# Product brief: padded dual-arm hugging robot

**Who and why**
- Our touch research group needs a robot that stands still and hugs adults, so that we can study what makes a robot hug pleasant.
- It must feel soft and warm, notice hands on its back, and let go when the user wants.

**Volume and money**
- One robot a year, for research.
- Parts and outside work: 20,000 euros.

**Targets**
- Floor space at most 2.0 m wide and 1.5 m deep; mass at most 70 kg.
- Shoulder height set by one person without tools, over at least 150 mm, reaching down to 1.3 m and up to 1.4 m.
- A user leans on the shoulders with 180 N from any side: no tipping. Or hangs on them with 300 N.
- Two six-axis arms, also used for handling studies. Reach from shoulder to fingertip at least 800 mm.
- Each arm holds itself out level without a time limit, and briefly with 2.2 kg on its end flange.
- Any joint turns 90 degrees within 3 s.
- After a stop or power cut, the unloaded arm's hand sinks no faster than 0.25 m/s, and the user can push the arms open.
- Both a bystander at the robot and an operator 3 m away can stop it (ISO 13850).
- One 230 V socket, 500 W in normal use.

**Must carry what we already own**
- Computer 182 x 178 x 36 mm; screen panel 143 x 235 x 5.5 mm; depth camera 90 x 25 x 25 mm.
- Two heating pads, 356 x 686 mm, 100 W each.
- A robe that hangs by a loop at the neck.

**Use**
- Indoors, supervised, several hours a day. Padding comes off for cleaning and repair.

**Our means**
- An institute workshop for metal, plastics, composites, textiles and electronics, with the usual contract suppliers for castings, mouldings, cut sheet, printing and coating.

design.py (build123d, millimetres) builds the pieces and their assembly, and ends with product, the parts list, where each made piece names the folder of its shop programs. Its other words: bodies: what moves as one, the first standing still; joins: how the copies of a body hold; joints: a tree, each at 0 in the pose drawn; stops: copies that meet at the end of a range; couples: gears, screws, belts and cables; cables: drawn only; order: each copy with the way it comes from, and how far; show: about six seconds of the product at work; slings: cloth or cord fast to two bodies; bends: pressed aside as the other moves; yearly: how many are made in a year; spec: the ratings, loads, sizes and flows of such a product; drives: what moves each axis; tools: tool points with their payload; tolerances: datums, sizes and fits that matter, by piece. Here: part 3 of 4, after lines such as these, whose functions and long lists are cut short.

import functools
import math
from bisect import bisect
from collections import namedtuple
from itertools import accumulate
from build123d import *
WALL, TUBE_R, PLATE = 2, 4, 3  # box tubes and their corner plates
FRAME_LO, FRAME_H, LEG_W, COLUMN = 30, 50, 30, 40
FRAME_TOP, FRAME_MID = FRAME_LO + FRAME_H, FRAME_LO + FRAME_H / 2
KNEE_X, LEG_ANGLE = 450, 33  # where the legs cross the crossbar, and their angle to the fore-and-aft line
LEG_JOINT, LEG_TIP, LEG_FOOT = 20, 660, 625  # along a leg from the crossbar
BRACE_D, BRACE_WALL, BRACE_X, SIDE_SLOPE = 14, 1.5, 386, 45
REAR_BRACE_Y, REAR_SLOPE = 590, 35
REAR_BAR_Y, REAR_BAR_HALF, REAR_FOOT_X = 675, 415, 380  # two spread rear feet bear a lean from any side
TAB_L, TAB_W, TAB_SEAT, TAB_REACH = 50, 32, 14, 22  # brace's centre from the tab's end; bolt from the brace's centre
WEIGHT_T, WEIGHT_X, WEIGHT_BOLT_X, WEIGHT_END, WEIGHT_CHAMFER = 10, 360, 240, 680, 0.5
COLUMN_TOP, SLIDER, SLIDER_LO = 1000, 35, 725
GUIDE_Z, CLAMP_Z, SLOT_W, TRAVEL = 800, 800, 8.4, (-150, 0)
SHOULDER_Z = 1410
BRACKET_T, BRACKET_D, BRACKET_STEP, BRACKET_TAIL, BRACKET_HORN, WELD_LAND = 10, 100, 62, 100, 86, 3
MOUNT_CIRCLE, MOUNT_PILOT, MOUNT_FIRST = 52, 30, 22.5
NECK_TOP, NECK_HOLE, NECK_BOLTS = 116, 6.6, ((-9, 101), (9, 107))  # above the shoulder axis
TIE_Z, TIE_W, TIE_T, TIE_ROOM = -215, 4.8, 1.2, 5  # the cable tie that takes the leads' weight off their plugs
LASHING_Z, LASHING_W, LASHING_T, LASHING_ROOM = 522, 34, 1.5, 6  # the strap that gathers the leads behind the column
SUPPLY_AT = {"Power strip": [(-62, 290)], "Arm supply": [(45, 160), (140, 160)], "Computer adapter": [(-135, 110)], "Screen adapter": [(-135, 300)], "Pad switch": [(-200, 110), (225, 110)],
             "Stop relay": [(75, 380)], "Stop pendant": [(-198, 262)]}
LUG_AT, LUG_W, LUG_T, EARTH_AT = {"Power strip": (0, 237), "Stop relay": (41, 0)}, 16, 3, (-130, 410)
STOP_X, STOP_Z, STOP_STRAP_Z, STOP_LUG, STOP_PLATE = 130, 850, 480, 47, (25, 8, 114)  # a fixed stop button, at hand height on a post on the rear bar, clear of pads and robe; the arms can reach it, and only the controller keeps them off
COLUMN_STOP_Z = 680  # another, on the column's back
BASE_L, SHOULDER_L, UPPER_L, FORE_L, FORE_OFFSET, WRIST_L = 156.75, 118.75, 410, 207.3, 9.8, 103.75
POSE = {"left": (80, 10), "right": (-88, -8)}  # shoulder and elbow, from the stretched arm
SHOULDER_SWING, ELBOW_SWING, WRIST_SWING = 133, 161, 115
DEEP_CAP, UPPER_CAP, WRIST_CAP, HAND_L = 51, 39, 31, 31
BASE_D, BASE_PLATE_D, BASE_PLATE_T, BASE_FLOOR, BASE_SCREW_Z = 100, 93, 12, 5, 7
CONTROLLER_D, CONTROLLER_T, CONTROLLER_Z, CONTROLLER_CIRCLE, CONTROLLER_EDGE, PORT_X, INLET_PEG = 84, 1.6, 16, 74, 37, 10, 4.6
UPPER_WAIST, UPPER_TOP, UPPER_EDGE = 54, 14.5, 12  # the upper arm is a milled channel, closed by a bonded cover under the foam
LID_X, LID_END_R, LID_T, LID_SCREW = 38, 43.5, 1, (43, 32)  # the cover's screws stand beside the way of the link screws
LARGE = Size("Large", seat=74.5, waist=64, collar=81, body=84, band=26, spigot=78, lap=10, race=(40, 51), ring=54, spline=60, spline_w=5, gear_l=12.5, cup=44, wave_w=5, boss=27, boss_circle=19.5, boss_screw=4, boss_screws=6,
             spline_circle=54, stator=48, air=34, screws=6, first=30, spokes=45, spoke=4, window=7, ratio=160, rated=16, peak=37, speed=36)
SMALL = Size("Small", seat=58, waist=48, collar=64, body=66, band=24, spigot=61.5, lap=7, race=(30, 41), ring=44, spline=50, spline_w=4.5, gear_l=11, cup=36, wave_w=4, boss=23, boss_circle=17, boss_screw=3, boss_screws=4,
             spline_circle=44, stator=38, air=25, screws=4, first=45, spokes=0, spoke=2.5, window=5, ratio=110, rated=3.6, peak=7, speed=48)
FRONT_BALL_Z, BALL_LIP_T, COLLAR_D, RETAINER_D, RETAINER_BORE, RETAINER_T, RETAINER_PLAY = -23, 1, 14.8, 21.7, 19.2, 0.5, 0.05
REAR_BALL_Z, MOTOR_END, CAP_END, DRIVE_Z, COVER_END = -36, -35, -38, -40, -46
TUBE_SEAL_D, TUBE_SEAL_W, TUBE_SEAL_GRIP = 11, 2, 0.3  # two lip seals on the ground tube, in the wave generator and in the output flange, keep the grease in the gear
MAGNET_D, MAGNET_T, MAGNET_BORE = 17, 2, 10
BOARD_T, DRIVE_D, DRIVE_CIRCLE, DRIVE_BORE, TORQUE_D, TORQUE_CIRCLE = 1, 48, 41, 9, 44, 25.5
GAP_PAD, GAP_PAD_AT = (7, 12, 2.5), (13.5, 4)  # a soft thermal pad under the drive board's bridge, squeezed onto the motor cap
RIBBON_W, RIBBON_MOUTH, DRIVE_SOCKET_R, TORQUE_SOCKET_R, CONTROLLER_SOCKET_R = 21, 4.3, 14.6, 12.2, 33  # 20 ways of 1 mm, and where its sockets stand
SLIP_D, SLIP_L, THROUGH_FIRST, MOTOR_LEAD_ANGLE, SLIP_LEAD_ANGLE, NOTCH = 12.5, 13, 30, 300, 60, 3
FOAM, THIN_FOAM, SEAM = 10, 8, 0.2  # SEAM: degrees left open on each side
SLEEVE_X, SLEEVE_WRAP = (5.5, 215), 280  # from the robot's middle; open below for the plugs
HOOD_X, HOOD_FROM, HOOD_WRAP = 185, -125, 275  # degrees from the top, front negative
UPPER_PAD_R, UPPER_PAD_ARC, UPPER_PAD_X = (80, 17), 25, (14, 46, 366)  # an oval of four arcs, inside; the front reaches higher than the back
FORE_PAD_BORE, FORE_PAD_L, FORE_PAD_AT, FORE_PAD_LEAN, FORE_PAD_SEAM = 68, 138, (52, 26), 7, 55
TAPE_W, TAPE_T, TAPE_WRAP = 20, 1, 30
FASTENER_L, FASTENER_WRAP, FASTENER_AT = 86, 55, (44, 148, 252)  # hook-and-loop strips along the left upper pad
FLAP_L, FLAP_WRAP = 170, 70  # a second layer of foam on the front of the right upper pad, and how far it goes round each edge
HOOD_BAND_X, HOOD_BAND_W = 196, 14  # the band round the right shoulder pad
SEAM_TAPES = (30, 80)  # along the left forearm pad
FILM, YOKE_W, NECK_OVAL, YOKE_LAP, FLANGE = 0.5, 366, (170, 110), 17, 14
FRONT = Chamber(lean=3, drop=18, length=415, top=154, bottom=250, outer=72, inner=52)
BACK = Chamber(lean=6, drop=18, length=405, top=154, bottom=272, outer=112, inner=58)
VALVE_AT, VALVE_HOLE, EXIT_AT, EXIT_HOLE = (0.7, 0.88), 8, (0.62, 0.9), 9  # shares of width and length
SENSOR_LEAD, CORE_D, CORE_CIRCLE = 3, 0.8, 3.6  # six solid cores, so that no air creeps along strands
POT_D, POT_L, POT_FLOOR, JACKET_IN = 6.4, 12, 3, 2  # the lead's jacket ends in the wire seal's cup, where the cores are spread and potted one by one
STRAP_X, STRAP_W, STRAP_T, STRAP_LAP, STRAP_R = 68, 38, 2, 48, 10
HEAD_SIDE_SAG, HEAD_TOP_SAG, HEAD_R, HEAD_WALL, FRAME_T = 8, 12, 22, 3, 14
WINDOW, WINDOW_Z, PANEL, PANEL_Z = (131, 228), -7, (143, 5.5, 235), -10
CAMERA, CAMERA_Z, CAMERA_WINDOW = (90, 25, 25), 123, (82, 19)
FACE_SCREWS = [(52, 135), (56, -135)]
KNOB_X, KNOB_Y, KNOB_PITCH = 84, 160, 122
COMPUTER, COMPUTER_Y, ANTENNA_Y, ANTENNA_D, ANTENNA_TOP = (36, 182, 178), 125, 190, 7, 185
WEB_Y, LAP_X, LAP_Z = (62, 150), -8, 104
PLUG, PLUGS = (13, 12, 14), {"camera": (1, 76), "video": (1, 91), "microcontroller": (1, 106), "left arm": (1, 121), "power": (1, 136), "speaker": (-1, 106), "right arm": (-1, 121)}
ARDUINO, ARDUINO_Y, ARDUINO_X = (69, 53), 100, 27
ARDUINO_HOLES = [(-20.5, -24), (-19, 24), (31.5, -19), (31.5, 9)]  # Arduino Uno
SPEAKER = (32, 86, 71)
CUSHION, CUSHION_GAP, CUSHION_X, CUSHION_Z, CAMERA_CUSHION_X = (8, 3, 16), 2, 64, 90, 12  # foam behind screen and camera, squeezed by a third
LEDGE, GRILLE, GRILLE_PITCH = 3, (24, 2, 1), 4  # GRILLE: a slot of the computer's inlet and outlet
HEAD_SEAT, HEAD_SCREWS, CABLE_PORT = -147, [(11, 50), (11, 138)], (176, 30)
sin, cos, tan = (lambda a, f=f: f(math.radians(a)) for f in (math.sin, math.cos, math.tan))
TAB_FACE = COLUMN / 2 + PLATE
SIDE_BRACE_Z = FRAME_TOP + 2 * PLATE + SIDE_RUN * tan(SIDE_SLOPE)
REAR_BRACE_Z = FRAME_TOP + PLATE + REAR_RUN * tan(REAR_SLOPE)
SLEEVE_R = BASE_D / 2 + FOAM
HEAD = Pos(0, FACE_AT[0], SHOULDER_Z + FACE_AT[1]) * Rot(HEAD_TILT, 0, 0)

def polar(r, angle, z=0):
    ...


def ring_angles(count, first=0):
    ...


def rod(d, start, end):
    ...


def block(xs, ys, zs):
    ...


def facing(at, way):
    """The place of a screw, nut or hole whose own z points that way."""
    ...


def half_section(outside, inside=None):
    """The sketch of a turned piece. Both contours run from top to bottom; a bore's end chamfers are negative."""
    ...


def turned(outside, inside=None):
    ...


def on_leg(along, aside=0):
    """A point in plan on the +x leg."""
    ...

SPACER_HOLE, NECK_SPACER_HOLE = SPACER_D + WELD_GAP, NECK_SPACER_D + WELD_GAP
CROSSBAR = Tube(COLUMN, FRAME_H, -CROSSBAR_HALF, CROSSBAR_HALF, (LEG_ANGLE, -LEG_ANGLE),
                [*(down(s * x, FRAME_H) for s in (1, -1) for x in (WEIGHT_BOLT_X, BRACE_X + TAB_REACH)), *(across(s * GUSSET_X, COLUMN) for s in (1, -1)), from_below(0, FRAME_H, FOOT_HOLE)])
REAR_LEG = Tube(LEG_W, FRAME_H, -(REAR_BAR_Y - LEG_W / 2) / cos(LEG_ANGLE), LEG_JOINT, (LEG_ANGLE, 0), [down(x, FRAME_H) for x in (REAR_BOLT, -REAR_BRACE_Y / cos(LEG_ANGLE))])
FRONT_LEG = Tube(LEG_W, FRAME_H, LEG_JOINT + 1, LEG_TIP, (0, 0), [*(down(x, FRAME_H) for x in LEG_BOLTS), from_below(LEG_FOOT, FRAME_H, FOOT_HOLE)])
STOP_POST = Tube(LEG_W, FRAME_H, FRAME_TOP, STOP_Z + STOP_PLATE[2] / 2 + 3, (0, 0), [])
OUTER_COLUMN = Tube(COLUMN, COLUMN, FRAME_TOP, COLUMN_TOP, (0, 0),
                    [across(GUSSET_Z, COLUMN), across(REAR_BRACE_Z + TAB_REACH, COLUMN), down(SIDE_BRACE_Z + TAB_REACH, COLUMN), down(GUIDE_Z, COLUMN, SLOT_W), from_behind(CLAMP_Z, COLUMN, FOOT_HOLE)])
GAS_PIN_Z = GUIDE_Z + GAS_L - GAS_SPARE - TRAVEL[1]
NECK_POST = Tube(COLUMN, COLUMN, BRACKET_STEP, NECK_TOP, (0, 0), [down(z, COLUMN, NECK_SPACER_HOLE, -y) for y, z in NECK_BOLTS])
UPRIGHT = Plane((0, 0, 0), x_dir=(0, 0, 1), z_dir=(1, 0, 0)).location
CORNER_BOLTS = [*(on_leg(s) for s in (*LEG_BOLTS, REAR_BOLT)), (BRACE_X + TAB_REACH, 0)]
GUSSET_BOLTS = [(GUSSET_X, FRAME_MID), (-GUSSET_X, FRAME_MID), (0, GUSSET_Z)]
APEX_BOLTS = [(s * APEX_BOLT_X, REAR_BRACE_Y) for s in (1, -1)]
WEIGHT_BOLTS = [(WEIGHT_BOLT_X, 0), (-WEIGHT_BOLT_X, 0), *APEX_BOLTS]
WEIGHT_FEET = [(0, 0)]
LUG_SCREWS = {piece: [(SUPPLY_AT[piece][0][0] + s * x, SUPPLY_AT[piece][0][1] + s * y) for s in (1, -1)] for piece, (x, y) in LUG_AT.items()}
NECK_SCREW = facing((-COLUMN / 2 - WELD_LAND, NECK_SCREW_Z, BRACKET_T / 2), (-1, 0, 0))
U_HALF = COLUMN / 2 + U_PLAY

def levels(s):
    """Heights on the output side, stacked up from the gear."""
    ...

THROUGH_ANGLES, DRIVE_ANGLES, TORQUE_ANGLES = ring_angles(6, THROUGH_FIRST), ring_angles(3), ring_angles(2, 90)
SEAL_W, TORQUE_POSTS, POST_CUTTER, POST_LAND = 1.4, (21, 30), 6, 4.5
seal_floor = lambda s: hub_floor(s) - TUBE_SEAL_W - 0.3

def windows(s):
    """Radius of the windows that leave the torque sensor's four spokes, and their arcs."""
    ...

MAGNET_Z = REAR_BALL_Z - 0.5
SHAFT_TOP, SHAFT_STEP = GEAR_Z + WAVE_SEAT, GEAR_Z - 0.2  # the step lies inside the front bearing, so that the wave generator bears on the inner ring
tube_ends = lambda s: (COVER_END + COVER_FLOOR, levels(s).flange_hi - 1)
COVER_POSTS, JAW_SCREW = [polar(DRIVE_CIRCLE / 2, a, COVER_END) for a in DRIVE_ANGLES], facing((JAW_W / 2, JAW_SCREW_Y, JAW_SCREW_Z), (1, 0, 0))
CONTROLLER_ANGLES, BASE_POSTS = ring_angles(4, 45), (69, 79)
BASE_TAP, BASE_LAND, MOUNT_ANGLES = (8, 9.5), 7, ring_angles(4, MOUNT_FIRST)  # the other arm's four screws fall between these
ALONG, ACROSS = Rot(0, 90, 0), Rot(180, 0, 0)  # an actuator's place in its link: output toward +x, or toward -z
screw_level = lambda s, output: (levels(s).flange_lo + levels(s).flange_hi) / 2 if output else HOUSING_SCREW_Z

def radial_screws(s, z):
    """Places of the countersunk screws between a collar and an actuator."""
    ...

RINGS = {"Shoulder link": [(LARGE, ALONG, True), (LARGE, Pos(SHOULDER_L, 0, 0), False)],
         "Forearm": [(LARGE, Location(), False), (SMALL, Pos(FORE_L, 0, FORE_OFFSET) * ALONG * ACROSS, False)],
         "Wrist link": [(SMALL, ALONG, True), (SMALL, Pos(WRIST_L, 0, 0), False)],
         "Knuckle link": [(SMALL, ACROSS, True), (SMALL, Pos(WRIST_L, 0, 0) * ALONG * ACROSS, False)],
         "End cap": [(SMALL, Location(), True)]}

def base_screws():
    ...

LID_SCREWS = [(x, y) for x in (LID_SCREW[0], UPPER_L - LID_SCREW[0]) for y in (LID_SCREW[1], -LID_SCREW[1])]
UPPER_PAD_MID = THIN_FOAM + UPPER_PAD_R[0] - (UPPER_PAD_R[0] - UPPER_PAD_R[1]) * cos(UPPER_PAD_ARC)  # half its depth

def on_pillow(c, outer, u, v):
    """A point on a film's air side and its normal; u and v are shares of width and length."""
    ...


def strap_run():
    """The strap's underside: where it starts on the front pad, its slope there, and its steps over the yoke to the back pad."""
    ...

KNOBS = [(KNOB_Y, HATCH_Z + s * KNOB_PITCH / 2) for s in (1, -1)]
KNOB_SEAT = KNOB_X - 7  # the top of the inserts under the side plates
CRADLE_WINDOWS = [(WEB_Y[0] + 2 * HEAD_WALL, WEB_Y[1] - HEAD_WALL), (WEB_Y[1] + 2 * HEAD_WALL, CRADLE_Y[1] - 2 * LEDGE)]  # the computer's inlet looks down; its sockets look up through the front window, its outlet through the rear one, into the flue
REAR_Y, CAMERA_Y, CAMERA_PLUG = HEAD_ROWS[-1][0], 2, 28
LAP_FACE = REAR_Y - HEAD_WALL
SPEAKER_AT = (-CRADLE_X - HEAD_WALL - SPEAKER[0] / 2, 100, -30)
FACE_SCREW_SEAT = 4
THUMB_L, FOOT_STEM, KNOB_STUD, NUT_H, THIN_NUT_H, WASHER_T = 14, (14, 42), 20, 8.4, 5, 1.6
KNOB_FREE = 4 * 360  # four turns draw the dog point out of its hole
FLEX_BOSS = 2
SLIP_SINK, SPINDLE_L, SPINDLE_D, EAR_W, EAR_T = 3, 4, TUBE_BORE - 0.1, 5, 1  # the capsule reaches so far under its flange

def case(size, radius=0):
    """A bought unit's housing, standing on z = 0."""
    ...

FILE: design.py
def make_antenna():
    with BuildPart() as piece:
        revolve(half_section([(ANTENNA_D - 1, ANTENNA_TOP, 1), (ANTENNA_D, COMPUTER[2] / 2 + 20), (ANTENNA_D + 2, COMPUTER[2] / 2 + 18), (ANTENNA_D + 2, COMPUTER[2] / 2), (6, COMPUTER[2] / 2), (6, COMPUTER[2] / 2 - 6)]), Axis.Z)
    return piece.part


def make_computer():
    """With its seven right-angle plugs in; it draws air from below, and blows it out beside the antenna."""
    with BuildPart() as piece:
        Box(*COMPUTER)
        fillet(piece.edges().filter_by(Axis.Z), 3)
        for side, (first, last) in zip((-1, 1), CRADLE_WINDOWS):
            with Locations(*((0, y - COMPUTER_Y, side * COMPUTER[2] / 2) for y in range(round(first) + 2, round(last), GRILLE_PITCH) if abs(y - ANTENNA_Y) > ANTENNA_D)):
                Box(*GRILLE[:2], 2 * GRILLE[2], mode=Mode.SUBTRACT)
        with Locations(*((side * (PLUG[0] / 2 + 1), y - COMPUTER_Y, COMPUTER[2] / 2) for side, y in PLUGS.values())):
            Box(*PLUG, align=(Align.CENTER, Align.CENTER, Align.MIN))
        add(rod(6, (0, ANTENNA_Y - COMPUTER_Y, COMPUTER[2] / 2 - 8), (0, ANTENNA_Y - COMPUTER_Y, COMPUTER[2] / 2)), mode=Mode.SUBTRACT)
    return piece.part


def make_microcontroller():
    with BuildPart() as piece:
        add(block((0, 1.6), (-ARDUINO[0] / 2, ARDUINO[0] / 2), (-ARDUINO[1] / 2, ARDUINO[1] / 2)))
        add([block((1.6, 12.6), (-40, -24), (5, 17)), block((1.6, 12.6), (-36, -23), (-19.5, -12)), block((1.6, 10), (-15, 26), (23, 25.5)), block((1.6, 10), (-6, 26), (-25.5, -23)), block((1.6, 6), (-6, 27), (-13, -4))])
        add([rod(3.2, (0, y, z), (1.6, y, z)) for y, z in ARDUINO_HOLES], mode=Mode.SUBTRACT)
    return piece.part


def make_valve():
    """A swim-armband valve: its flange lies on the film, its stem passes through, and its plug is shut."""
    with BuildPart() as piece:
        revolve(half_section([(9, 9, 1), (9, 6), (11, 6), (11, 1), (18, 1), (18, 0), (VALVE_HOLE - 0.1, 0), (VALVE_HOLE - 0.1, -4)], [(0, 9), (0, 5), (5, 5), (5, -4)]), Axis.Z)
    return piece.part


SEAL_GRIP, CORE_ANGLES = 0.4, ring_angles(6)


def make_wire_seal():
    """Its flange is cemented on the film and grips the lead's jacket; its cup opens into the chamber."""
    grip = SENSOR_LEAD - SEAL_GRIP
    with BuildPart() as piece:
        revolve(half_section([(EXIT_HOLE, POT_FLOOR, 0.5), (EXIT_HOLE, 1), (2 * EXIT_HOLE, 1), (2 * EXIT_HOLE, 0), (EXIT_HOLE - 0.1, 0), (EXIT_HOLE - 0.1, -POT_L, 0.4)], [(grip, POT_FLOOR), (grip, 0), (POT_D, 0), (POT_D, -POT_L)]), Axis.Z)
    return piece.part


def make_seal_potting():
    """Resin, poured round the jacket's end and round each core: it shuts the way between the cores."""
    with BuildPart() as piece:
        revolve(half_section([(POT_D, 0), (POT_D, -POT_L)], [(SENSOR_LEAD, 0), (SENSOR_LEAD, -JACKET_IN), (0, -JACKET_IN), (0, -POT_L)]), Axis.Z)
        for a in CORE_ANGLES:
            add(rod(CORE_D, *core_run(a)), mode=Mode.SUBTRACT)
    return piece.part


def core_run(angle):
    """A core's way through the potting, from the jacket's end into the chamber."""
    return Vector(polar((SENSOR_LEAD - CORE_D) / 2 - 0.15, angle, 0.5 - JACKET_IN)), Vector(polar(CORE_CIRCLE / 2, angle, -POT_L - 0.5))


STRIP, SUPPLY, ADAPTER, SMALL_ADAPTER, PAD_SWITCH = (56, 460, 46), (85, 210, 46), (50, 120, 30), (40, 85, 28), (44, 110, 24)
STOP_BOX, RELAY_BOX, PENDANT = (78, 40, 34), (68, 68, 48), (44, 84, 30)
OUTLETS = [56 * (k - 2.5) for k in range(6)]


def lugged(size, radius, lug):
    """A housing with two lugs for M4 screws."""
    with BuildPart() as piece:
        with BuildSketch():
            SlotCenterPoint((0, 0), lug, LUG_W)
            with Locations(lug, (-lug[0], -lug[1])):
                Circle(2.25, mode=Mode.SUBTRACT)
        extrude(amount=LUG_T)
        add(case(size, radius))
    return piece.part


def make_power_strip():
    """Six sockets, each with its plug in."""
    with BuildPart() as piece:
        add(lugged(STRIP, 8, LUG_AT["Power strip"]))
        with Locations(*((0, y, STRIP[2]) for y in OUTLETS)):
            Cylinder(18, 22, align=(Align.CENTER, Align.CENTER, Align.MIN))
    return piece.part


EARTH_WASHER_T, EARTH_LUG_T, EARTH_LUG_L = 0.7, 0.8, 22


def make_earth_lug():  # DIN 46234 ring terminal for M6
    with BuildPart() as piece:
        with BuildSketch():
            Circle(5.5)
            Rectangle(EARTH_LUG_L, 4, align=(Align.MIN, Align.CENTER))
            Circle(3.25, mode=Mode.SUBTRACT)
        extrude(amount=EARTH_LUG_T)
        add(rod(4.6, (EARTH_LUG_L - 9, 0, 2.3), (EARTH_LUG_L, 0, 2.3)))
    return piece.part


def make_cable_tie():
    with BuildPart() as piece:
        with BuildSketch():
            RectangleRounded(SLIDER + 2 * (TIE_ROOM + TIE_T), SLIDER + 2 * TIE_T, TUBE_R + TIE_T)
            RectangleRounded(SLIDER + 2 * TIE_ROOM, SLIDER, TUBE_R, mode=Mode.SUBTRACT)
            with Locations((SLIDER / 2 + TIE_ROOM + 3, -TIE_ROOM)):
                Rectangle(5, 8)
        extrude(amount=TIE_W / 2, both=True)
    return piece.part


def lead_strap(wide, deep):
    """Goes round a box tube, with room for leads behind it."""
    with BuildPart() as piece:
        with BuildSketch(), Locations((0, LASHING_ROOM / 2)):
            RectangleRounded(wide + 2 * LASHING_T, deep + LASHING_ROOM + 2 * LASHING_T, TUBE_R + LASHING_T)
            RectangleRounded(wide, deep + LASHING_ROOM, TUBE_R, mode=Mode.SUBTRACT)
        extrude(amount=LASHING_W)
    return piece.part


def make_column_strap():
    return lead_strap(COLUMN, COLUMN)


def make_post_strap():
    return lead_strap(FRAME_H, LEG_W)


def mushroom(z):
    return turned([(32, z + 22, 3), (32, z + 13), (18, z + 11), (18, z)])


def make_stop_button():  # with the reset button under it
    with BuildPart() as piece:
        add(lugged(STOP_BOX, 5, (STOP_LUG, 0)))
        add(Pos(STOP_BOX[0] / 5, 0, 0) * mushroom(STOP_BOX[2]))
        with Locations((-STOP_BOX[0] / 4, 0, STOP_BOX[2])):
            Cylinder(8, 8)
    return piece.part


def make_stop_pendant():
    with BuildPart() as piece:
        add(case(PENDANT, 14))
        add(Pos(0, -PENDANT[1] / 4, 0) * mushroom(PENDANT[2]))
    return piece.part


# ======== Where each copy goes, what joins it, and the order of work

PLACES, BODIES = {}, {"stand": []}
JOINS, JOINTS, COUPLES, DRIVES, TOOLS, CABLES, ORDER, SLINGS, BENDS = ([] for _ in range(9))
UP, DOWN, FORWARD, BACKWARD = (0, 0, 1), (0, 0, -1), (0, -1, 0), (0, 1, 0)


def put(piece, place, body):
    """Notes a copy's place and body, and gives its name."""
    PLACES.setdefault(piece, []).append(place)
    BODIES.setdefault(body, []).append(name := f"{piece}-{len(PLACES[piece])}")
    return name


def spot(place, point=(0, 0, 0)):
    return [round(v, 4) for v in (place * Pos(point)).position]


def toward(place, way=UP):
    return [round(v, 7) for v in ((place * Pos(way)).position - place.position).normalized()]


def fit(names, way=UP, travel=80):
    return {"put": [names] if isinstance(names, str) else list(names), "from": list(way), "travel": travel}


def group(name, steps, way, travel=120):
    return [{"group": name, "steps": steps}, fit("@" + name, way, travel)]


def wrap(name, how="wound"):
    return {"put": [name], "in_place": how}


def screws(piece, places, body, travel=15):
    """Steps that drive these screws, each along its own axis."""
    ways = {}
    for place in places:
        ways.setdefault(tuple(toward(place)), []).append(put(piece, place, body))
    return [fit(names, way, travel) for way, names in ways.items()]


def bolts(piece, nut_piece, places, grip, body="stand"):
    return screws(piece, places, body, 80) + screws(nut_piece, [p * Pos(0, 0, -grip) * Rot(180, 0, 0) for p in places], body, 14)


def washered(places):
    """Lays a washer at each place, and gives the places of the bolts on them."""
    ORDER.extend(screws("Frame washer", places, "stand"))
    return [p * Pos(0, 0, WASHER_T) for p in places]


def join(a, b, how):
    JOINS.append([a, b, how])


def cable(d, finish, *through):
    """Each point: body, the frame that it is given in, place and direction."""
    CABLES.append({"d": d, "finish": finish, "through": [[body, spot(frame, at), toward(frame, way)] for body, frame, at, way in through]})


def leads(d, colours, *through, pitch=None):
    """Cores side by side, along each frame's y."""
    for k, colour in enumerate(colours):
        aside = Vector(0, (pitch or d) * (k - (len(colours) - 1) / 2), 0)
        cable(d, colour + " rubber", *((body, frame, Vector(at) + aside, way) for body, frame, at, way in through))


def run(body, frame, *points):
    return [(body, frame, at, way) for at, way in points]


def sleeved(piece, tube, place, body="stand"):
    """A box tube's copy, and the steps that weld a spacer into each hole for a clamping bolt."""
    name, kinds = put(piece, place, body), {(SPACER_HOLE, FRAME_H): "Long spacer", (SPACER_HOLE, COLUMN): "Short spacer", (NECK_SPACER_HOLE, COLUMN): "Neck spacer"}
    steps = [{"put": [name]}]
    for d, at, way, depth in tube.holes:
        if (d, depth) in kinds:
            join(copy := put(kinds[d, depth], place * facing(at, way), body), name, "weld")  # TIG in the chamfer, dressed flush
            steps.append(fit(copy, toward(place, way), 60))
    return name, steps


STOP_SEAT = Plane((STOP_X, REAR_BAR_Y + LEG_W / 2 + STOP_PLATE[1], STOP_Z), x_dir=UP, z_dir=BACKWARD).location
COLUMN_STOP_SEAT = Plane((0, COLUMN / 2 + STOP_PLATE[1], COLUMN_STOP_Z), x_dir=UP, z_dir=BACKWARD).location

def lay_stand():
    level, flip = Pos(0, 0, FRAME_MID), Pos(0, 0, FRAME_MID) * Rot(0, 180, 0) * Pos(0, 0, -FRAME_MID)  # flip takes the +x side to the -x side
    leg = lambda side: Pos(side * KNEE_X, 0, FRAME_MID) * Rot(0, 0, side * LEG_ANGLE - 90)
    bar, steps = sleeved("Crossbar", CROSSBAR, level)
    rear, rear_steps = zip(*(sleeved("Rear leg", REAR_LEG, p * leg(1)) for p in (Location(), flip)))
    rear_bar = put("Rear bar", Pos(0, REAR_BAR_Y, FRAME_MID), "stand")
    for tube in rear:
        join(bar, tube, "weld")  # TIG
        join(rear_bar, tube, "weld")
    ORDER.extend([*steps, *group("left rear leg", rear_steps[0], (1, 0, 0)), *group("right rear leg", rear_steps[1], (-1, 0, 0)), fit(rear_bar, BACKWARD)])
    post_at = Pos(STOP_X, REAR_BAR_Y, 0) * UPRIGHT
    stop_post, stop_plate = put("Stop post", post_at, "stand"), put("Stop plate", STOP_SEAT * Pos(0, 0, -STOP_PLATE[1]), "stand")
    post_plug = put("Leg plug", post_at * Pos(STOP_POST.end, 0, 0), "stand")
    join(rear_bar, stop_post, "weld")
    join(stop_post, stop_plate, "weld")
    join(stop_post, post_plug, "press")
    ORDER.extend(group("stop post", [{"put": [stop_post]}, fit(stop_plate, BACKWARD), fit(post_plug)], UP))
    feet = list(WEIGHT_FEET)

    def shod(tube, foot, tip):
        """The steps that give a tube's end the nut for its foot, and its plug."""
        feet.append(foot)
        weld_nut, plug = put("Weld nut", Pos(*foot, FRAME_LO - NUT_H), "stand"), put("Leg plug", tip, "stand")
        join(tube, weld_nut, "weld")
        join(tube, plug, "press")
        return [fit(weld_nut, DOWN, 20), fit(plug, toward(tip, (1, 0, 0)))]

    for turn in (0, 180):
        ORDER.extend(shod(rear_bar, (REAR_FOOT_X * cos(turn), REAR_BAR_Y), Pos(0, REAR_BAR_Y, FRAME_MID) * Rot(0, 0, turn) * Pos(REAR_BAR_HALF, 0, 0)))
    ORDER.append(fit(put("Counterweight", Pos(0, 0, FRAME_LO - WEIGHT_T), "stand"), DOWN, 20))
    ORDER.extend(screws("Frame bolt", washered([Pos(x, y, FRAME_TOP) for x, y in WEIGHT_BOLTS[:2]]), "stand", 80))  # threadlocked, as are the apex bolts
    ORDER.append(fit([put("Corner plate", p * Pos(0, 0, FRAME_TOP), "stand") for p in (Location(), Pos(0, 0, FRAME_H + PLATE) * flip)]))
    ORDER.append(fit([put("Corner plate", p * Pos(0, 0, FRAME_TOP), "stand") for p in (Pos(0, 0, -FRAME_H - PLATE), flip)], DOWN, 20))
    for side in (1, -1):
        tube, steps = sleeved("Front leg", FRONT_LEG, leg(side))
        steps += shod(tube, (side * on_leg(LEG_FOOT)[0], on_leg(LEG_FOOT)[1]), leg(side) * Pos(LEG_TIP, 0, 0))
        ORDER.extend(group(f"leg {side}", steps, toward(leg(side), (1, 0, 0))))
        ORDER.extend(bolts("Corner bolt", "Frame nut", [Pos(side * x, y, FRAME_TOP + PLATE) for x, y in CORNER_BOLTS[:3]], FRAME_H + 2 * PLATE))
    for k, p in enumerate(feet):
        under = FRAME_LO - (WEIGHT_T if p in WEIGHT_FEET else NUT_H)
        ORDER.extend(group(f"foot {k}", [{"put": [put("Levelling foot", Pos(*p), "stand")]}, fit(put("Foot nut", Pos(*p, under - THIN_NUT_H), "stand"), UP, 30)], DOWN, 25))
    (column, steps), clamp_nut = sleeved("Outer column", OUTER_COLUMN, UPRIGHT), put("Weld nut", facing((0, COLUMN / 2, CLAMP_Z), BACKWARD), "stand")
    join(column, clamp_nut, "weld")
    join(column, column_plate := put("Stop plate", COLUMN_STOP_SEAT * Pos(0, 0, -STOP_PLATE[1]), "stand"), "weld")
    ORDER.extend(group("column", [*steps, fit([clamp_nut, column_plate], BACKWARD)], UP))
    for y, way in ((-COLUMN / 2, FORWARD), (TAB_FACE, BACKWARD)):
        ORDER.append(fit(put("Gusset", Pos(0, y, 0) * Rot(90, 0, 0), "stand"), way))
    ORDER.extend(bolts("Frame bolt", "Frame nut", [facing((x, -TAB_FACE, z), FORWARD) for x, z in GUSSET_BOLTS], 2 * TAB_FACE))
    for name, turn, piece, slope, reach, top in (("left", 0, "Side brace", SIDE_SLOPE, BRACE_X, SIDE_BRACE_Z), ("right", 180, "Side brace", SIDE_SLOPE, BRACE_X, SIDE_BRACE_Z), ("rear", 90, "Rear brace", REAR_SLOPE, REAR_BRACE_Y, REAR_BRACE_Z)):
        at, low = Rot(0, 0, turn), top - (reach - TAB_FACE) * tan(slope)
        tube = put(piece, at * Plane((reach, 0, low), x_dir=(-cos(slope), 0, sin(slope)), z_dir=(0, 1, 0)).location, "stand")
        upper = put("Brace tab", at * Pos(COLUMN / 2, 0, top) * UPRIGHT, "stand")
        lower = put("Apex plate", Pos(0, 0, FRAME_TOP), "stand") if name == "rear" else put("Brace tab", at * Pos(reach, 0, low - PLATE), "stand")
        join(tube, upper, "weld")
        join(tube, lower, "weld")
        ORDER.extend(group(name + " brace", [{"put": [tube]}, fit(upper, toward(at, (-1, 0, 0))), fit(lower, DOWN)], toward(at, (1, 0, 1))))
    ORDER.extend(bolts("Corner bolt", "Frame nut", [Pos(side * (BRACE_X + TAB_REACH), 0, FRAME_TOP + 2 * PLATE) for side in (1, -1)], FRAME_H + 3 * PLATE))
    ORDER.extend(bolts("Frame bolt", "Frame nut", [facing((TAB_FACE, 0, SIDE_BRACE_Z + TAB_REACH), (1, 0, 0))], 2 * TAB_FACE))
    ORDER.extend(bolts("Column bolt", "Frame nut", washered([facing((0, -COLUMN / 2, REAR_BRACE_Z + TAB_REACH), FORWARD)]), WASHER_T + COLUMN + PLATE))
    ORDER.extend(screws("Apex bolt", [Pos(x, y, FRAME_TOP + PLATE) for x, y in APEX_BOLTS], "stand", 80))
    slider, (neck, steps) = put("Inner column", UPRIGHT, "torso"), sleeved("Neck post", NECK_POST, Pos(0, 0, SHOULDER_Z) * UPRIGHT, "torso")
    bracket = put("Shoulder bracket", bracket_at := Plane.YZ.location * Pos(0, SHOULDER_Z, -BRACKET_T / 2), "torso")
    join(slider, bracket, "weld")
    join(neck, bracket, "weld")
    gas_spring = [put("Gas spring cylinder", Pos(0, 0, GAS_PIN_Z), "torso"), put("Gas spring rod", Pos(0, 0, GUIDE_Z), "stand")]  # the rod stands on the guide bolt
    pin = put("Gas spring pin", facing((-SLIDER / 2, 0, GAS_PIN_Z), (1, 0, 0)), "torso")
    join(pin, slider, "press")
    join(pin, gas_spring[0], "press")
    steps = [{"put": [slider]}, fit(bracket), *group("neck", steps, UP), fit(gas_spring, DOWN, 580), fit(pin, (1, 0, 0), 40)]
    for turn in ring_angles(4):
        join(glide := put("Column glide", Pos(0, 0, SLIDER_LO) * Rot(0, 0, turn), "torso"), slider, "glue")  # self-adhesive
        steps.append(fit(glide, polar(1, turn + 45), 15))
    ORDER.extend(group("slider", steps, UP, 320))
    for piece, lift in (("Neck washer", 0), ("Neck screw", WASHER_T)):
        ORDER.extend(screws(piece, [bracket_at * NECK_SCREW * Pos(0, 0, lift)], "torso"))
    ORDER.extend(bolts("Column bolt", "Frame nut", [facing((COLUMN / 2, 0, GUIDE_Z), (1, 0, 0))], COLUMN))  # a pin: its lock nut is only run up
    guide, knob = f"Column bolt-{len(PLACES['Column bolt'])}", put("Clamp knob", facing((0, SLIDER / 2, CLAMP_Z), BACKWARD), "knob")
    ORDER.append(fit(knob, BACKWARD, 30))
    JOINTS.append({"name": "height", "type": "slide", "on": "stand", "moves": "torso", "at": [0, 0, GUIDE_Z], "axis": UP, "range": TRAVEL, "after": {"clamp": KNOB_FREE}, "holds_by": [knob, slider]})
    JOINTS.append({"name": "clamp", "type": "screw", "on": "stand", "moves": "knob", "at": [0, COLUMN / 2, CLAMP_Z], "axis": BACKWARD, "pitch": 1.5, "range": [0, 2 * KNOB_FREE], "comes_out": True, "holds_by": [knob, slider]})
    return [{"joint": "height", "at": end, "between": [slider, guide]} for end in TRAVEL]


def lay_actuator(s, name, fixed, turning, case_body, output_body, axis, swing=None, inverted=False):
    """One actuator with its joint, and the steps that build it. inverted: its housing is in the link that moves. Every screw and both lock rings go in with threadlocker."""
    z, rotor_body, up, back = levels(s), name + " rotor", toward(fixed), toward(fixed, DOWN)
    on_case = lambda piece, at=Location(): put(piece, fixed * at, case_body)
    on_output = lambda piece, at=Location(): put(piece, turning * at, output_body)
    on_rotor = lambda piece, at=Location(): put(piece, fixed * at, rotor_body)
    sized, lift, under = lambda piece: f"{s.name} {piece}", lambda h: Pos(0, 0, h), Rot(180, 0, 0)
    housing, outer, lock = on_case(sized("gear housing")), on_case(sized("cross-roller outer"), lift(z.race_lo)), on_case(sized("lock ring"), lift(z.race_hi))
    flange, inner, hub_nut = on_output(sized("output flange")), on_output(sized("cross-roller inner"), lift(z.race_lo)), on_output(sized("hub nut"), lift(z.nose))
    seal, flex = on_output(sized("hub seal"), lift(z.race_hi + 1.1 + SEAL_W / 2)), on_output(sized("flexspline"))
    gauge_angles = [s.spokes + 90, s.spokes + 270]
    gauges = [on_output("Strain gauge", Rot(0, 0, a) * Pos(windows(s)[0], 0, z.flange_hi)) for a in gauge_angles]  # grids at 45 degrees read the shear, which is greatest on a spoke's middle line
    spline, motor, coil, cap = (on_case(sized(piece)) for piece in ("circular spline", "motor housing", "stator", "motor cap"))
    shaft, magnets, wave = on_rotor("Rotor shaft"), on_rotor(sized("rotor")), on_rotor(sized("wave generator"))
    front, rear = ([on_case("Rotor bearing outer", lift(h)), on_rotor("Rotor bearing inner", lift(h))] for h in (FRONT_BALL_Z, REAR_BALL_Z))
    code_ring, drive = on_rotor("Rotor encoder ring", lift(MAGNET_Z - MAGNET_T)), on_case("Drive board", lift(DRIVE_Z) * under)
    gap_pad = on_case("Thermal pad", lift(CAP_END) * under * Pos(GAP_PAD_AT))
    cover, tube, angle_ring = on_case("Board cover"), on_case(sized("centre tube")), on_case("Output encoder ring", lift(tube_ends(s)[1] - MAGNET_T))
    torque, capsule, spindle = on_output("Torque board", lift(z.board)), on_output("Slip ring case", lift(z.board + BOARD_T)), on_case("Slip ring spindle", lift(z.board + BOARD_T))
    spring, retainer = on_case("Rotor spring", lift(REAR_BALL_Z)), on_case("Bearing retainer", lift(FRONT_BALL_Z - RETAINER_T))
    inner_seal, outer_seal = on_rotor("Tube seal", lift(SHAFT_TOP)), on_output("Tube seal", lift(seal_floor(s) + TUBE_SEAL_W) * under)  # both lips face the gear
    for a, b in ((coil, motor), (magnets, shaft), (code_ring, shaft), (angle_ring, tube), (gap_pad, cap), *((g, flange) for g in gauges)):
        join(a, b, "glue")
    for a, b in ((wave, shaft), (front[1], shaft), (rear[1], shaft), (inner_seal, wave), (outer_seal, flange)):
        join(a, b, "press")
    join(cover, tube, "clamp")
    steps = [{"put": [housing]}, fit([outer, inner], up, 20), fit(lock, up, 10),
             *group(name + " output", [{"put": [flange]}, wrap(seal, "opened"), fit(outer_seal, up, 15), fit(gauges, up, 10)], up, 25), fit(hub_nut, back, 25), fit(flex, back, 25),
             *screws(sized("flexspline screw"), [turning * Pos(polar(s.boss_circle / 2, a, z.nose - FLEX_BOSS)) * under for a in ring_angles(s.boss_screws)], output_body, 25), fit(spline, back, 15),
             *group(name + " motor", [{"put": [motor]}, fit(front, back, 20), wrap(retainer, "wound"), fit(coil, back, 25),
                                      *group(name + " shaft", [{"put": [shaft]}, fit(magnets, back, 20), fit(rear, back, 15)], back, 30), fit(wave, up, 15), fit(inner_seal, up, 10)], back, 25),
             *group(name + " cap", [{"put": [cap]}, fit(spring, up, 15)], back, 15),
             *screws("Through screw", [fixed * Pos(polar(s.spline_circle / 2, a, CAP_END)) * under for a in THROUGH_ANGLES], case_body, 35), fit(code_ring, back, 10), fit(gap_pad, back, 10), fit(drive, back, 10), fit(cover, back, 10),
             *screws("Board screw", [fixed * Pos(post) * under for post in COVER_POSTS], case_body),
             *group(name + " tube", [{"put": [tube]}, fit(angle_ring, up, 10)], up, 65), *screws("Tube clamp screw", [fixed * JAW_SCREW], case_body, 25), fit(torque, up, 10), fit([capsule, spindle], up, 15),
             *screws("Torque board screw", [turning * Pos(polar(TORQUE_CIRCLE / 2, a, z.board + BOARD_T + EAR_T)) for a in TORQUE_ANGLES], output_body)]
    parent, child = (output_body, case_body) if inverted else (case_body, output_body)
    JOINTS.append({"name": name, "type": "hinge", "on": parent, "moves": child, "at": spot(fixed), "axis": axis, **({"range": swing} if swing else {})})
    JOINTS.append({"name": rotor_body, "type": "hinge", "on": case_body, "moves": rotor_body, "at": spot(fixed), "axis": axis})
    COUPLES.append({"follows": rotor_body, "drive": name, "ratio": s.ratio if inverted else -s.ratio, "between": [wave, flex], "unit": True})
    DRIVES.append({"joint": name, "by": [coil, magnets], "rated": s.rated, "peak": s.peak, "speed": s.speed, "brake": False})
    out, inward, rim, plug, crest = (1, 0, 0), (-1, 0, 0), s.spline / 2 + 2.8, DRIVE_Z - BOARD_T - 1.5, z.board + BOARD_T + SLIP_L - SLIP_SINK
    for d, colours, drop in ((0.9, ("red", "white", "blue"), 0), (0.8, ("yellow", "yellow"), 1)):  # the three phases, and the winding's thermistor
        level, r = MOTOR_END + 2 - drop, rim - drop
        leads(d, colours, *run(case_body, fixed * Rot(0, 0, MOTOR_LEAD_ANGLE), ((s.stator / 2 - 1, 0, level), out), ((r - 2.8, 0, level), out), ((r, 0, level - 2.8), DOWN), ((r, 0, plug + 2.8 + drop / 2), DOWN), ((DRIVE_D / 2 - 1, 0, plug + drop / 2), inward)))
    leads(0.8, ("red", "black"), *run(case_body, fixed * Rot(0, 0, SLIP_LEAD_ANGLE), ((0, 0, z.board + BOARD_T - SLIP_SINK - SPINDLE_L), DOWN), ((0, 0, COVER_END + 1.1), DOWN), ((2.4, 0, COVER_END - 1.3), out),
                                     ((DRIVE_D / 2 - 2, 0, COVER_END - 1.3), out), ((DRIVE_D / 2 + 0.4, 0, plug - 2.4), UP), ((DRIVE_D / 2 - 2, 0, plug), inward)))
    leads(0.8, ("red", "black"), *run(output_body, turning, ((0, 0, crest), UP), ((3, 0, crest + 3), out), ((TORQUE_D / 2 - 1, 0, crest + 3), out), ((TORQUE_D / 2 + 3.5, 0, z.board + 6), DOWN), ((TORQUE_D / 2 - 3, 0, z.board + 2), inward)))
    for a, socket in zip(gauge_angles, TORQUE_ANGLES):
        leads(0.3, ("red", "white", "black"), (output_body, turning * Rot(0, 0, a), (windows(s)[0] + 1, 0, z.flange_hi + 0.4), (1, 0, 0.5)), (output_body, turning * Rot(0, 0, (a + socket) / 2), (25.5, 0, z.board + 1), UP if a == socket else (0, -1, 0.2)),
              (output_body, turning * Rot(0, 0, socket), (TORQUE_D / 2, 0, z.board + 2.5), inward))
    return steps


def lay_link(piece, place, body):
    """A link's copy, the copies that bear its first and its last collar, and the steps that bond it together with epoxy."""
    shell = put(piece, place, body)
    collars, steps = [], [{"put": [shell]}]
    for s, at, output in RINGS.get(piece, []):
        collars.append(put(f"{s.name} {'output' if output else 'housing'} ring", place * at, body))
        join(collars[-1], shell, "glue")
        steps.append(fit(collars[-1], toward(place * at, DOWN), 20))
    if piece == "Upper arm":
        join(lid := put("Upper arm cover", place * Pos(0, 0, -UPPER_TOP), body), shell, "glue")
        steps += [fit(lid, toward(place), 20), *screws("Cover screw", [place * Pos(x, y, LID_T - UPPER_TOP) for x, y in LID_SCREWS], body)]
    return shell, collars or [shell], steps


def lay_arm(side, hand):
    """hand: 1 for the arm at +x. Both arms are the same pieces; the right one is turned half round."""
    bend, crook = POSE[side]
    base = Plane((hand * BRACKET_T / 2, 0, SHOULDER_Z), x_dir=(hand, 0, 0), z_dir=BACKWARD).location
    shoulder = base * Pos(BASE_L, 0, 0)
    upper = shoulder * Pos(SHOULDER_L, 0, 0) * Rot(0, 0, bend)
    fore = upper * Pos(UPPER_L, 0, 0) * Rot(0, 0, crook)
    wrist = fore * Pos(FORE_L, 0, FORE_OFFSET) * Rot(180, 0, 0)
    knuckle = wrist * Pos(WRIST_L, 0, 0)
    end, half = knuckle * Pos(WRIST_L, 0, 0), Rot(0, 0, 180)
    foot = base * Rot(90 - 90 * hand, 0, 0) * ALONG  # z along the base, y down
    bodies = ["torso", *(f"{side} {part}" for part in ("shoulder link", "upper arm", "forearm", "wrist link", "knuckle", "hand"))]
    closing, swing = [0, hand, 0], lambda reach, now: [-reach - abs(now), reach - abs(now)]
    plate = put("Base plate", foot, "torso")
    ORDER.append(fit(plate, toward(foot)))
    ORDER.extend(screws("Mount screw", [foot * Pos(polar(MOUNT_CIRCLE / 2, a, BASE_FLOOR)) for a in MOUNT_ANGLES], "torso"))
    ORDER.append(fit(put("Controller board", foot * Pos(0, 0, CONTROLLER_Z), "torso"), toward(foot)))
    ORDER.extend(screws("Controller screw", [foot * Pos(polar(CONTROLLER_CIRCLE / 2, a, CONTROLLER_Z + CONTROLLER_T)) for a in CONTROLLER_ANGLES], "torso"))
    links = [put("Base shell", foot, "torso")]
    ORDER.append(fit(links[0], toward(foot)))
    ORDER.extend(screws("Base screw", [foot * p for p in base_screws()], "torso"))
    # Each range is the arm's own; the controller keeps the arms off head, column, vest, stop post and each other
    axes = [("lift", LARGE, foot * Pos(0, 0, BASE_L), shoulder * ALONG, [-1, 0, 0], None, "Shoulder link", shoulder),
            ("shoulder", LARGE, shoulder * Pos(SHOULDER_L, 0, 0) * ACROSS, upper * ACROSS * half, closing, swing(SHOULDER_SWING, bend), "Upper arm", upper),
            ("elbow", LARGE, fore * ACROSS * half, upper * Pos(UPPER_L, 0, 0) * ACROSS, closing, swing(ELBOW_SWING, crook), "Forearm", fore),
            ("forearm roll", SMALL, fore * Pos(FORE_L, 0, FORE_OFFSET) * ALONG, wrist * ALONG, toward(fore, (hand, 0, 0)), None, "Wrist link", wrist),
            ("wrist", SMALL, knuckle * ACROSS, knuckle * ACROSS * half, closing, swing(WRIST_SWING, 0), "Knuckle link", knuckle),
            ("end roll", SMALL, end * ALONG * half, end * ALONG, toward(end, (hand, 0, 0)), None, "End cap", end * ALONG)]
    collar, rings = links[0], [[]]
    for k, (axis_name, s, fixed, turning, axis, reach, piece, place) in enumerate(axes):
        name, inverted = f"{side} {axis_name}", axis_name == "elbow"
        case_body, output_body = bodies[k:k + 2][::-1 if inverted else 1]
        way = toward(fixed, DOWN if inverted else UP)
        ORDER.extend(group(name + " actuator", lay_actuator(s, name, fixed, turning, case_body, output_body, axis, reach, inverted), way, 60))
        sides = [screws("Link screw", [frame * p for p in radial_screws(s, screw_level(s, output))], body) for frame, output, body in ((fixed, False, case_body), (turning, True, output_body))]
        shell, collars, steps = lay_link(piece, place, bodies[k + 1])
        links.append(shell)
        rings.append(collars)
        band = put(s.name + " joint band", fixed, case_body)
        join(band, collars[0] if inverted else collar, "clamp")  # by its own spring; its rib keeps it in place
        collar = collars[-1]
        ORDER.extend([*sides[inverted], *group(f"{side} {piece}", steps, way, 60), *sides[not inverted], wrap(band, "opened")])
    TOOLS.append({"on": links[-1], "at": spot(end, (levels(SMALL).flange_hi, 0, 0)), "payload_kg": 2.2})

    # The 20-way flat cable through each link, from one board's socket to the next, as three strands
    # Each has 70 to 100 of slack in a fold: it is latched, or unlatched, while the next actuator is 60 out of its seat
    X, Z, BACK_X, drive = (1, 0, 0), UP, (-1, 0, 0), -DRIVE_Z + BOARD_T + 1
    big, small, rim, edge = levels(LARGE).board + 2, levels(SMALL).board + 2, DRIVE_SOCKET_R + RIBBON_MOUTH, TORQUE_SOCKET_R + RIBBON_MOUTH
    ribbon = lambda *through: leads(0.3, ["white"] * 3, *through, pitch=RIBBON_W / 2 - 1)
    flat = lambda k, frame, *points: ribbon(*run(bodies[k], frame, *points))

    def fold(start, end, z, step):
        """On to end, back to start, and on again, each leg a step higher."""
        turn = (0, 0, math.copysign(1, step))
        return (((end, 0, z), X), ((end + abs(step) / 2, 0, z + step / 2), turn), ((end, 0, z + step), BACK_X),
                ((start, 0, z + step), BACK_X), ((start - abs(step) / 2, 0, z + 1.5 * step), turn), ((start, 0, z + 2 * step), X))

    ribbon(*run("torso", foot * Rot(0, 0, 270), ((CONTROLLER_SOCKET_R + RIBBON_MOUTH, 0, CONTROLLER_Z + 2.6), X), ((42, 0, 24), Z), ((30, 0, 42), (-1, 0, 1))),
           *run("torso", foot * Rot(0, 0, 180), ((12, 0, 66), Z), ((12, 0, 98), Z), ((16, 0, 102), X), ((20, 0, 98), DOWN), ((20, 0, 66), DOWN), ((24, 0, 62), X), ((28, 0, 66), Z), ((28, 0, BASE_L - drive - 5), Z), ((rim, 0, BASE_L - drive), BACK_X)))
    flat(1, shoulder, ((big, 0, edge), Z), ((21, 0, 21), X), *fold(27, 60, 21, 6), ((60, 0, 35), (1, 0, 0.2)), ((88, 0, drive), X), ((SHOULDER_L - rim, 0, drive), X))
    flat(2, upper, ((edge, 0, -big), X), ((33, 0, -21), X), *fold(150, 185, -21, -6), ((UPPER_L - 60, 0, -23), X), ((UPPER_L - 33, 0, -21), X), ((UPPER_L - edge, 0, -big), X))
    flat(3, fore, ((rim, 0, drive), X), ((42, 0, drive - 1), (1, 0, -0.2)), ((96, 0, 21), X), *fold(104, 138, 21, 6), ((FORE_L - drive - 4, 0, 33), X), ((FORE_L - drive, 0, FORE_OFFSET + rim), DOWN))
    flat(4, wrist, ((small, 0, edge), Z), ((18.5, 0, 20), X), *fold(26, 58, 20, 4), ((50, 0, 30), (1, 0, 0.3)), ((76, 0, drive), X), ((WRIST_L - rim, 0, drive), X))
    flat(5, knuckle, ((edge, 0, -small), X), ((23, 0, -19), DOWN), ((28, 0, -24), X), ((45, 0, -22), (1, 0, 0.2)), ((51, 0, -15), Z), ((51, 0, 15), Z), ((52.7, 0, 16.7), X), ((54.4, 0, 15), DOWN),
         ((54.4, 0, -rim), DOWN), ((58, 0, -rim - 3.7), X), ((WRIST_L - drive, 0, -rim), Z))

    def rolled(frame, start, radius, first):
        """The place of a roll about a frame's x that begins at the direction first."""
        return frame * Plane(Vector(start, 0, 0) + Vector(first) * radius, x_dir=Vector(first).cross(Vector(X)), z_dir=-Vector(first)).location

    across_robot, from_top = Pos(0, 0, SHOULDER_Z), lambda a: (0, sin(a), cos(a))
    sleeve = put("Base sleeve", rolled(across_robot, min(hand * x for x in SLEEVE_X), SLEEVE_R, from_top(-SLEEVE_WRAP / 2)), "torso")
    hood = put(side.capitalize() + " shoulder pad", rolled(across_robot, hand * HOOD_X, SLEEVE_R + FOAM, from_top(HOOD_FROM)), "torso")
    pad_at = upper * Plane((UPPER_PAD_X[0], 0, 2 * UPPER_PAD_MID - THIN_FOAM - UPPER_CAP - 2), x_dir=(0, 1, 0), z_dir=DOWN).location * Rot(0, -SEAM, 0)
    upper_pad = put("Upper arm pad", pad_at, bodies[2])
    fore_axis, fore_r = fore * Pos(FORE_PAD_AT[0], 0, FORE_PAD_AT[1]) * Rot(0, FORE_PAD_LEAN, 0), FORE_PAD_BORE / 2 + THIN_FOAM
    fore_pad = put("Forearm pad", rolled(fore_axis, 0, fore_r, from_top(-hand * FORE_PAD_SEAM)), bodies[3])
    tape_at, tape_turn = (FORE_PAD_L - TAPE_W - 8, 212) if hand > 0 else (14, 108)
    tape = put("Pad tape", rolled(fore_axis, tape_at, fore_r + TAPE_T, from_top(tape_turn)), bodies[3])
    tip, knit = put("Hand pad", end * ALONG, bodies[6]), [put("Mitten cuff", wrist, bodies[4]), put("Mitten hand", wrist, bodies[5])]
    for a, b in ((sleeve, links[0]), (hood, sleeve), (upper_pad, links[2]), (fore_pad, links[3]), (tape, fore_pad), (tip, links[6])):
        join(a, b, "glue")  # hook-and-loop tape, so that the foam comes off the joints' screws
    for part, held in zip(knit, links[4:6]):
        join(part, held, "clamp")  # the knit's own stretch
        SLINGS.append([part, bodies[4], bodies[5]])
    join(*knit, "sew")  # cuff and hand are knitted in one
    BENDS.append([tape, links[2]])  # tape and band give way with the foam when the arm folds
    ORDER.extend([*map(wrap, (sleeve, hood, upper_pad, fore_pad, tape)), fit(tip, toward(end, X)), {"put": knit, "in_place": "opened"}])
    if hand < 0:
        band = put("Pad band", pad_at * Pos(0, UPPER_PAD_X[2] - UPPER_PAD_X[0] - 2 * TAPE_W, -TAPE_T), bodies[2])
        join(band, upper_pad, "glue")  # hook-and-loop
        ORDER.append(wrap(band))
        BENDS.append([band, links[3]])
        heading, corner = 180 - UPPER_PAD_ARC - FLAP_WRAP, Vector((UPPER_PAD_R[0] - UPPER_PAD_R[1]) * sin(UPPER_PAD_ARC), 0, UPPER_PAD_MID)
        inward = Vector(-sin(heading), 0, cos(heading))
        flap = put("Upper arm flap", pad_at * Rot(0, SEAM, 0) * Plane(corner - inward * (UPPER_PAD_R[1] + 2 * THIN_FOAM), x_dir=(cos(heading), 0, sin(heading)), z_dir=inward).location, bodies[2])
        hood_band = put("Shoulder band", rolled(across_robot, -HOOD_BAND_X - HOOD_BAND_W, SLEEVE_R + FOAM + TAPE_T, from_top(HOOD_FROM)), "torso")
        for a, b in ((flap, upper_pad), (hood_band, hood)):
            join(a, b, "glue")  # hook-and-loop
            ORDER.append(wrap(a))
    else:
        for x in SEAM_TAPES:
            join(tape := put("Pad tape", rolled(fore_axis, x, fore_r + TAPE_T, from_top(-FORE_PAD_SEAM - TAPE_WRAP / 2)), bodies[3]), fore_pad, "glue")  # self-adhesive
            ORDER.append(wrap(tape))
            BENDS.append([tape, links[2]])
        flank = (UPPER_PAD_R[0] - UPPER_PAD_R[1]) * sin(UPPER_PAD_ARC) + UPPER_PAD_R[1] + THIN_FOAM + TAPE_T
        for y, pressed_by in zip(FASTENER_AT, ([links[1], rings[1][0]], [links[3], rings[3][-1]], [links[3]])):
            fastener = put("Pad fastener", pad_at * Rot(0, SEAM, 0) * Plane((flank, y, UPPER_PAD_MID), x_dir=UP, z_dir=(-1, 0, 0)).location, bodies[2])
            join(fastener, upper_pad, "glue")  # self-adhesive
            ORDER.append(fit(fastener, toward(pad_at, (1, 0, 0.5)), 10))
            BENDS.extend([fastener, other] for other in pressed_by)  # it gives way with the foam when the arm folds
    return foot


def lay_vest():
    middle = Pos(0, 0, SHOULDER_Z)
    yoke = put("Vest yoke", middle * Rot(-FRONT.lean, 0, 0) * Plane((-YOKE_W / 2, -SLEEVE_R - FILM, -YOKE_LAP), x_dir=UP, z_dir=BACKWARD).location, "torso")
    for k in (1, 2):
        join(yoke, f"Base sleeve-{k}", "rests")
    ORDER.append(fit(yoke, UP, 150))
    pads = []
    for name, c, turn, way in (("Front", FRONT, 0, FORWARD), ("Back", BACK, 180, BACKWARD)):
        seam = middle * Rot(0, 0, turn) * Rot(90 - c.lean, 0, 0) * Pos(0, 0, SLEEVE_R + 2 * FILM)
        inside = seam * Rot(0, 180, 0)
        outer, inner = put(name + " outer film", seam, "torso"), put(name + " inner film", inside, "torso")
        on_film = lambda frame, at, normal, side=FILM: frame * facing(at + normal * side, normal)
        valve_at = on_film(seam, *on_pillow(c, True, *VALVE_AT))
        valve = put("Valve", valve_at, "torso")
        steps = [{"put": [inner]}]
        for a, b, how in ((outer, inner, "weld"), (inner, yoke, "glue"), (valve, outer, "glue")):  # heat seal, vinyl cement
            join(a, b, how)
        if c is BACK:
            exit_at = on_film(inside, *on_pillow(c, False, *EXIT_AT))
            seats = [on_film(inside, *on_pillow(c, False, u, 0.55), 0) * Pos(0, 0, -0.1) * Rot(180, 0, 0) for u in (0.47, 0.53)]
            for piece, place in (("Wire seal", exit_at), ("Pressure sensor", seats[0]), ("Microphone", seats[1])):
                join(copy := put(piece, place, "torso"), inner, "glue")
                steps.append(fit(copy, toward(place), 30))
            join(potting := put("Seal potting", exit_at, "torso"), "Wire seal-1", "glue")  # the cores are wired and potted before the chamber is sealed
            steps.append(wrap(potting, "poured"))
        ORDER.extend(group(name + " chamber", [*steps, *group(name + " skin", [{"put": [outer]}, fit(valve, toward(valve_at), 20)], toward(seam))], way, 200))
        pads.append([put(f"{name} {piece}", middle * Rot(0, 0, turn), "torso") for piece in ("pad hem", "heating pad")])
    ORDER.extend([fit(pads[0], FORWARD, 200), fit(pads[1], BACKWARD, 200)])
    start, rise, _ = strap_run()
    along, out = Vector(0, cos(rise), sin(rise)), Vector(0, -sin(rise), cos(rise))
    straps = [put("Shoulder strap", middle * Plane(Vector(start) + out * STRAP_T + Vector(x - STRAP_W / 2, 0, 0), x_dir=along, z_dir=-out).location, "torso") for x in (STRAP_X, -STRAP_X)]
    for strap in straps:
        for other, how in ((pads[0][0], "sew"), (pads[1][0], "sew"), (yoke, "rests")):
            join(strap, other, how)
    ORDER.append(fit(straps))
    return exit_at, seats

def lay_head():
    way = lambda v: toward(HEAD, v)
    on_head = lambda piece, at=Location(): put(piece, HEAD * at, "torso")
    halves = []
    for side, name in ((1, "Left"), (-1, "Right")):
        shell = on_head(name + " head half")
        seats = [*(("Face insert", facing((side * x, FRAME_T, z), FORWARD)) for x, z in FACE_SCREWS), *(("Side insert", facing((side * KNOB_SEAT, y, z), (side, 0, 0))) for y, z in KNOBS),
                 *(("Neck insert", facing((side * x, y, HEAD_SEAT), DOWN)) for x, y in HEAD_SCREWS), *(("Face insert", facing((LAP_X, LAP_FACE - 0.05, z), BACKWARD)) for z in (LAP_Z, -LAP_Z) if side > 0)]
        steps = [{"put": [shell]}]
        for piece, at in seats:
            join(copy := on_head(piece, at), shell, "press")  # knurled, and melted in
            steps.append(fit(copy, toward(HEAD * at), 20))
        backs = [(CUSHION_X, HEAD_WALL + PANEL[1], PANEL_Z + z) for z in (CUSHION_Z, -CUSHION_Z)] + [(CAMERA_CUSHION_X, CAMERA_Y + CAMERA[1], CAMERA_Z)]
        for x, y, z in backs:
            join(copy := on_head("Cushion", Pos(side * x, y + CUSHION_GAP - CUSHION[1] / 2, z - CUSHION[2] / 2)), shell, "glue")  # self-adhesive
            steps.append(fit(copy, way(FORWARD), 30))
        halves.append((shell, steps))
    computer, antenna = on_head("Computer", Pos(0, COMPUTER_Y, 0)), on_head("Antenna", Pos(0, ANTENNA_Y, 0))
    speaker = on_head("Speaker", Pos(SPEAKER_AT) * Pos(0, 0, -SPEAKER[2] / 2))
    screen = on_head("Screen", Pos(0, HEAD_WALL + PANEL[1] / 2, PANEL_Z - PANEL[2] / 2))
    driver, camera, frame = on_head("Screen driver", Pos(0, HEAD_WALL + PANEL[1] + SCREEN_DRIVER[1] / 2, -60)), on_head("Camera"), on_head("Face frame")
    join(speaker, halves[1][0], "glue")  # hook-and-loop tape
    join(driver, screen, "glue")  # foam tape
    steps = [*halves[0][1], fit(computer, way((-1, 0, 0))), *group("right half", halves[1][1], way((-1, 0, 0))), fit(antenna, way(UP), 60),
             *screws("Lap screw", [HEAD * facing((LAP_X, REAR_Y, z), BACKWARD) for z in (LAP_Z, -LAP_Z)], "torso"),
             fit(on_head("Microcontroller", Pos(ARDUINO_X, ARDUINO_Y, 0)), way((1, 0, 0))),
             *screws("Tapping screw", [HEAD * facing((ARDUINO_X + 1.6, ARDUINO_Y + y, z), (1, 0, 0)) for y, z in ARDUINO_HOLES], "torso"), fit(speaker, way((-1, 0, 0))),
             *group("face", [{"put": [frame]}, fit([screen, camera], way(BACKWARD), 30), fit(driver, way(BACKWARD), 30)], way(FORWARD), 40),
             *screws("Face screw", [HEAD * facing((s * x, FACE_SCREW_SEAT, z), FORWARD) for x, z in FACE_SCREWS for s in (1, -1)], "torso", 25)]
    for side, name in ((1, "Left"), (-1, "Right")):
        steps += [fit(on_head(name + " side plate"), way((side, 0, 0)), 20), *screws("Thumb screw", [HEAD * facing((side * KNOB_X, y, z), (side, 0, 0)) for y, z in KNOBS], "torso", 20)]
    steps += [fit(on_head("Head bracket", Pos(0, 0, HEAD_SEAT) * Rot(0, 180, 0)), way(DOWN), 20),
              *screws("Head screw", [HEAD * facing((s * x, y, HEAD_SEAT - PLATE), DOWN) for x, y in HEAD_SCREWS for s in (1, -1)], "torso", 50)]
    ORDER.extend(group("head", steps, UP))
    ORDER.extend(bolts("Neck bolt", "Neck nut", [facing((U_HALF + PLATE, y, SHOULDER_Z + z), (1, 0, 0)) for y, z in NECK_BOLTS], 2 * (U_HALF + PLATE), "torso"))


SCREEN_DRIVER = (90, 12, 65)


def lay_supplies():
    for piece, places in SUPPLY_AT.items():
        for x, y in places:
            ORDER.append(fit(copy := put(piece, Pos(x, y, FRAME_LO), "stand"), UP, 80))
            if piece in LUG_SCREWS:
                ORDER.extend(screws("Lug screw", [Pos(*p, FRAME_LO + LUG_T) for p in LUG_SCREWS[piece]], "stand", 100))
            else:
                join(copy, "Counterweight-1", "rests")
    for seat in (COLUMN_STOP_SEAT, STOP_SEAT):
        ORDER.append(fit(put("Stop button", seat, "stand"), BACKWARD))
        ORDER.extend(screws("Lug screw", [seat * Pos(s * STOP_LUG, 0, LUG_T) for s in (1, -1)], "stand", 60))
    stack = accumulate([FRAME_LO, EARTH_WASHER_T, EARTH_LUG_T])  # the washer's teeth cut through the paint
    ORDER.extend(fit(put(piece, Pos(*EARTH_AT, z) * Rot(0, 0, 90), "stand"), UP, 15) for piece, z in zip(("Earth lock washer", "Earth lug", "Earth stud"), stack))
    for piece, at, body, post in (("Cable tie", (0, 0, SHOULDER_Z + TIE_Z), "torso", "Inner column-1"), ("Column strap", (0, 0, LASHING_Z), "stand", "Outer column-1"),
                                  ("Post strap", (STOP_X, REAR_BAR_Y, STOP_STRAP_Z), "stand", "Stop post-1")):
        join(tie := put(piece, Pos(*at), body), post, "tie")
        ORDER.append(wrap(tie, "tied"))


STOPS = lay_stand()
FEET = [lay_arm("left", 1), lay_arm("right", -1)]
WIRE_EXIT, SENSOR_SEATS = lay_vest()
lay_head()
lay_supplies()
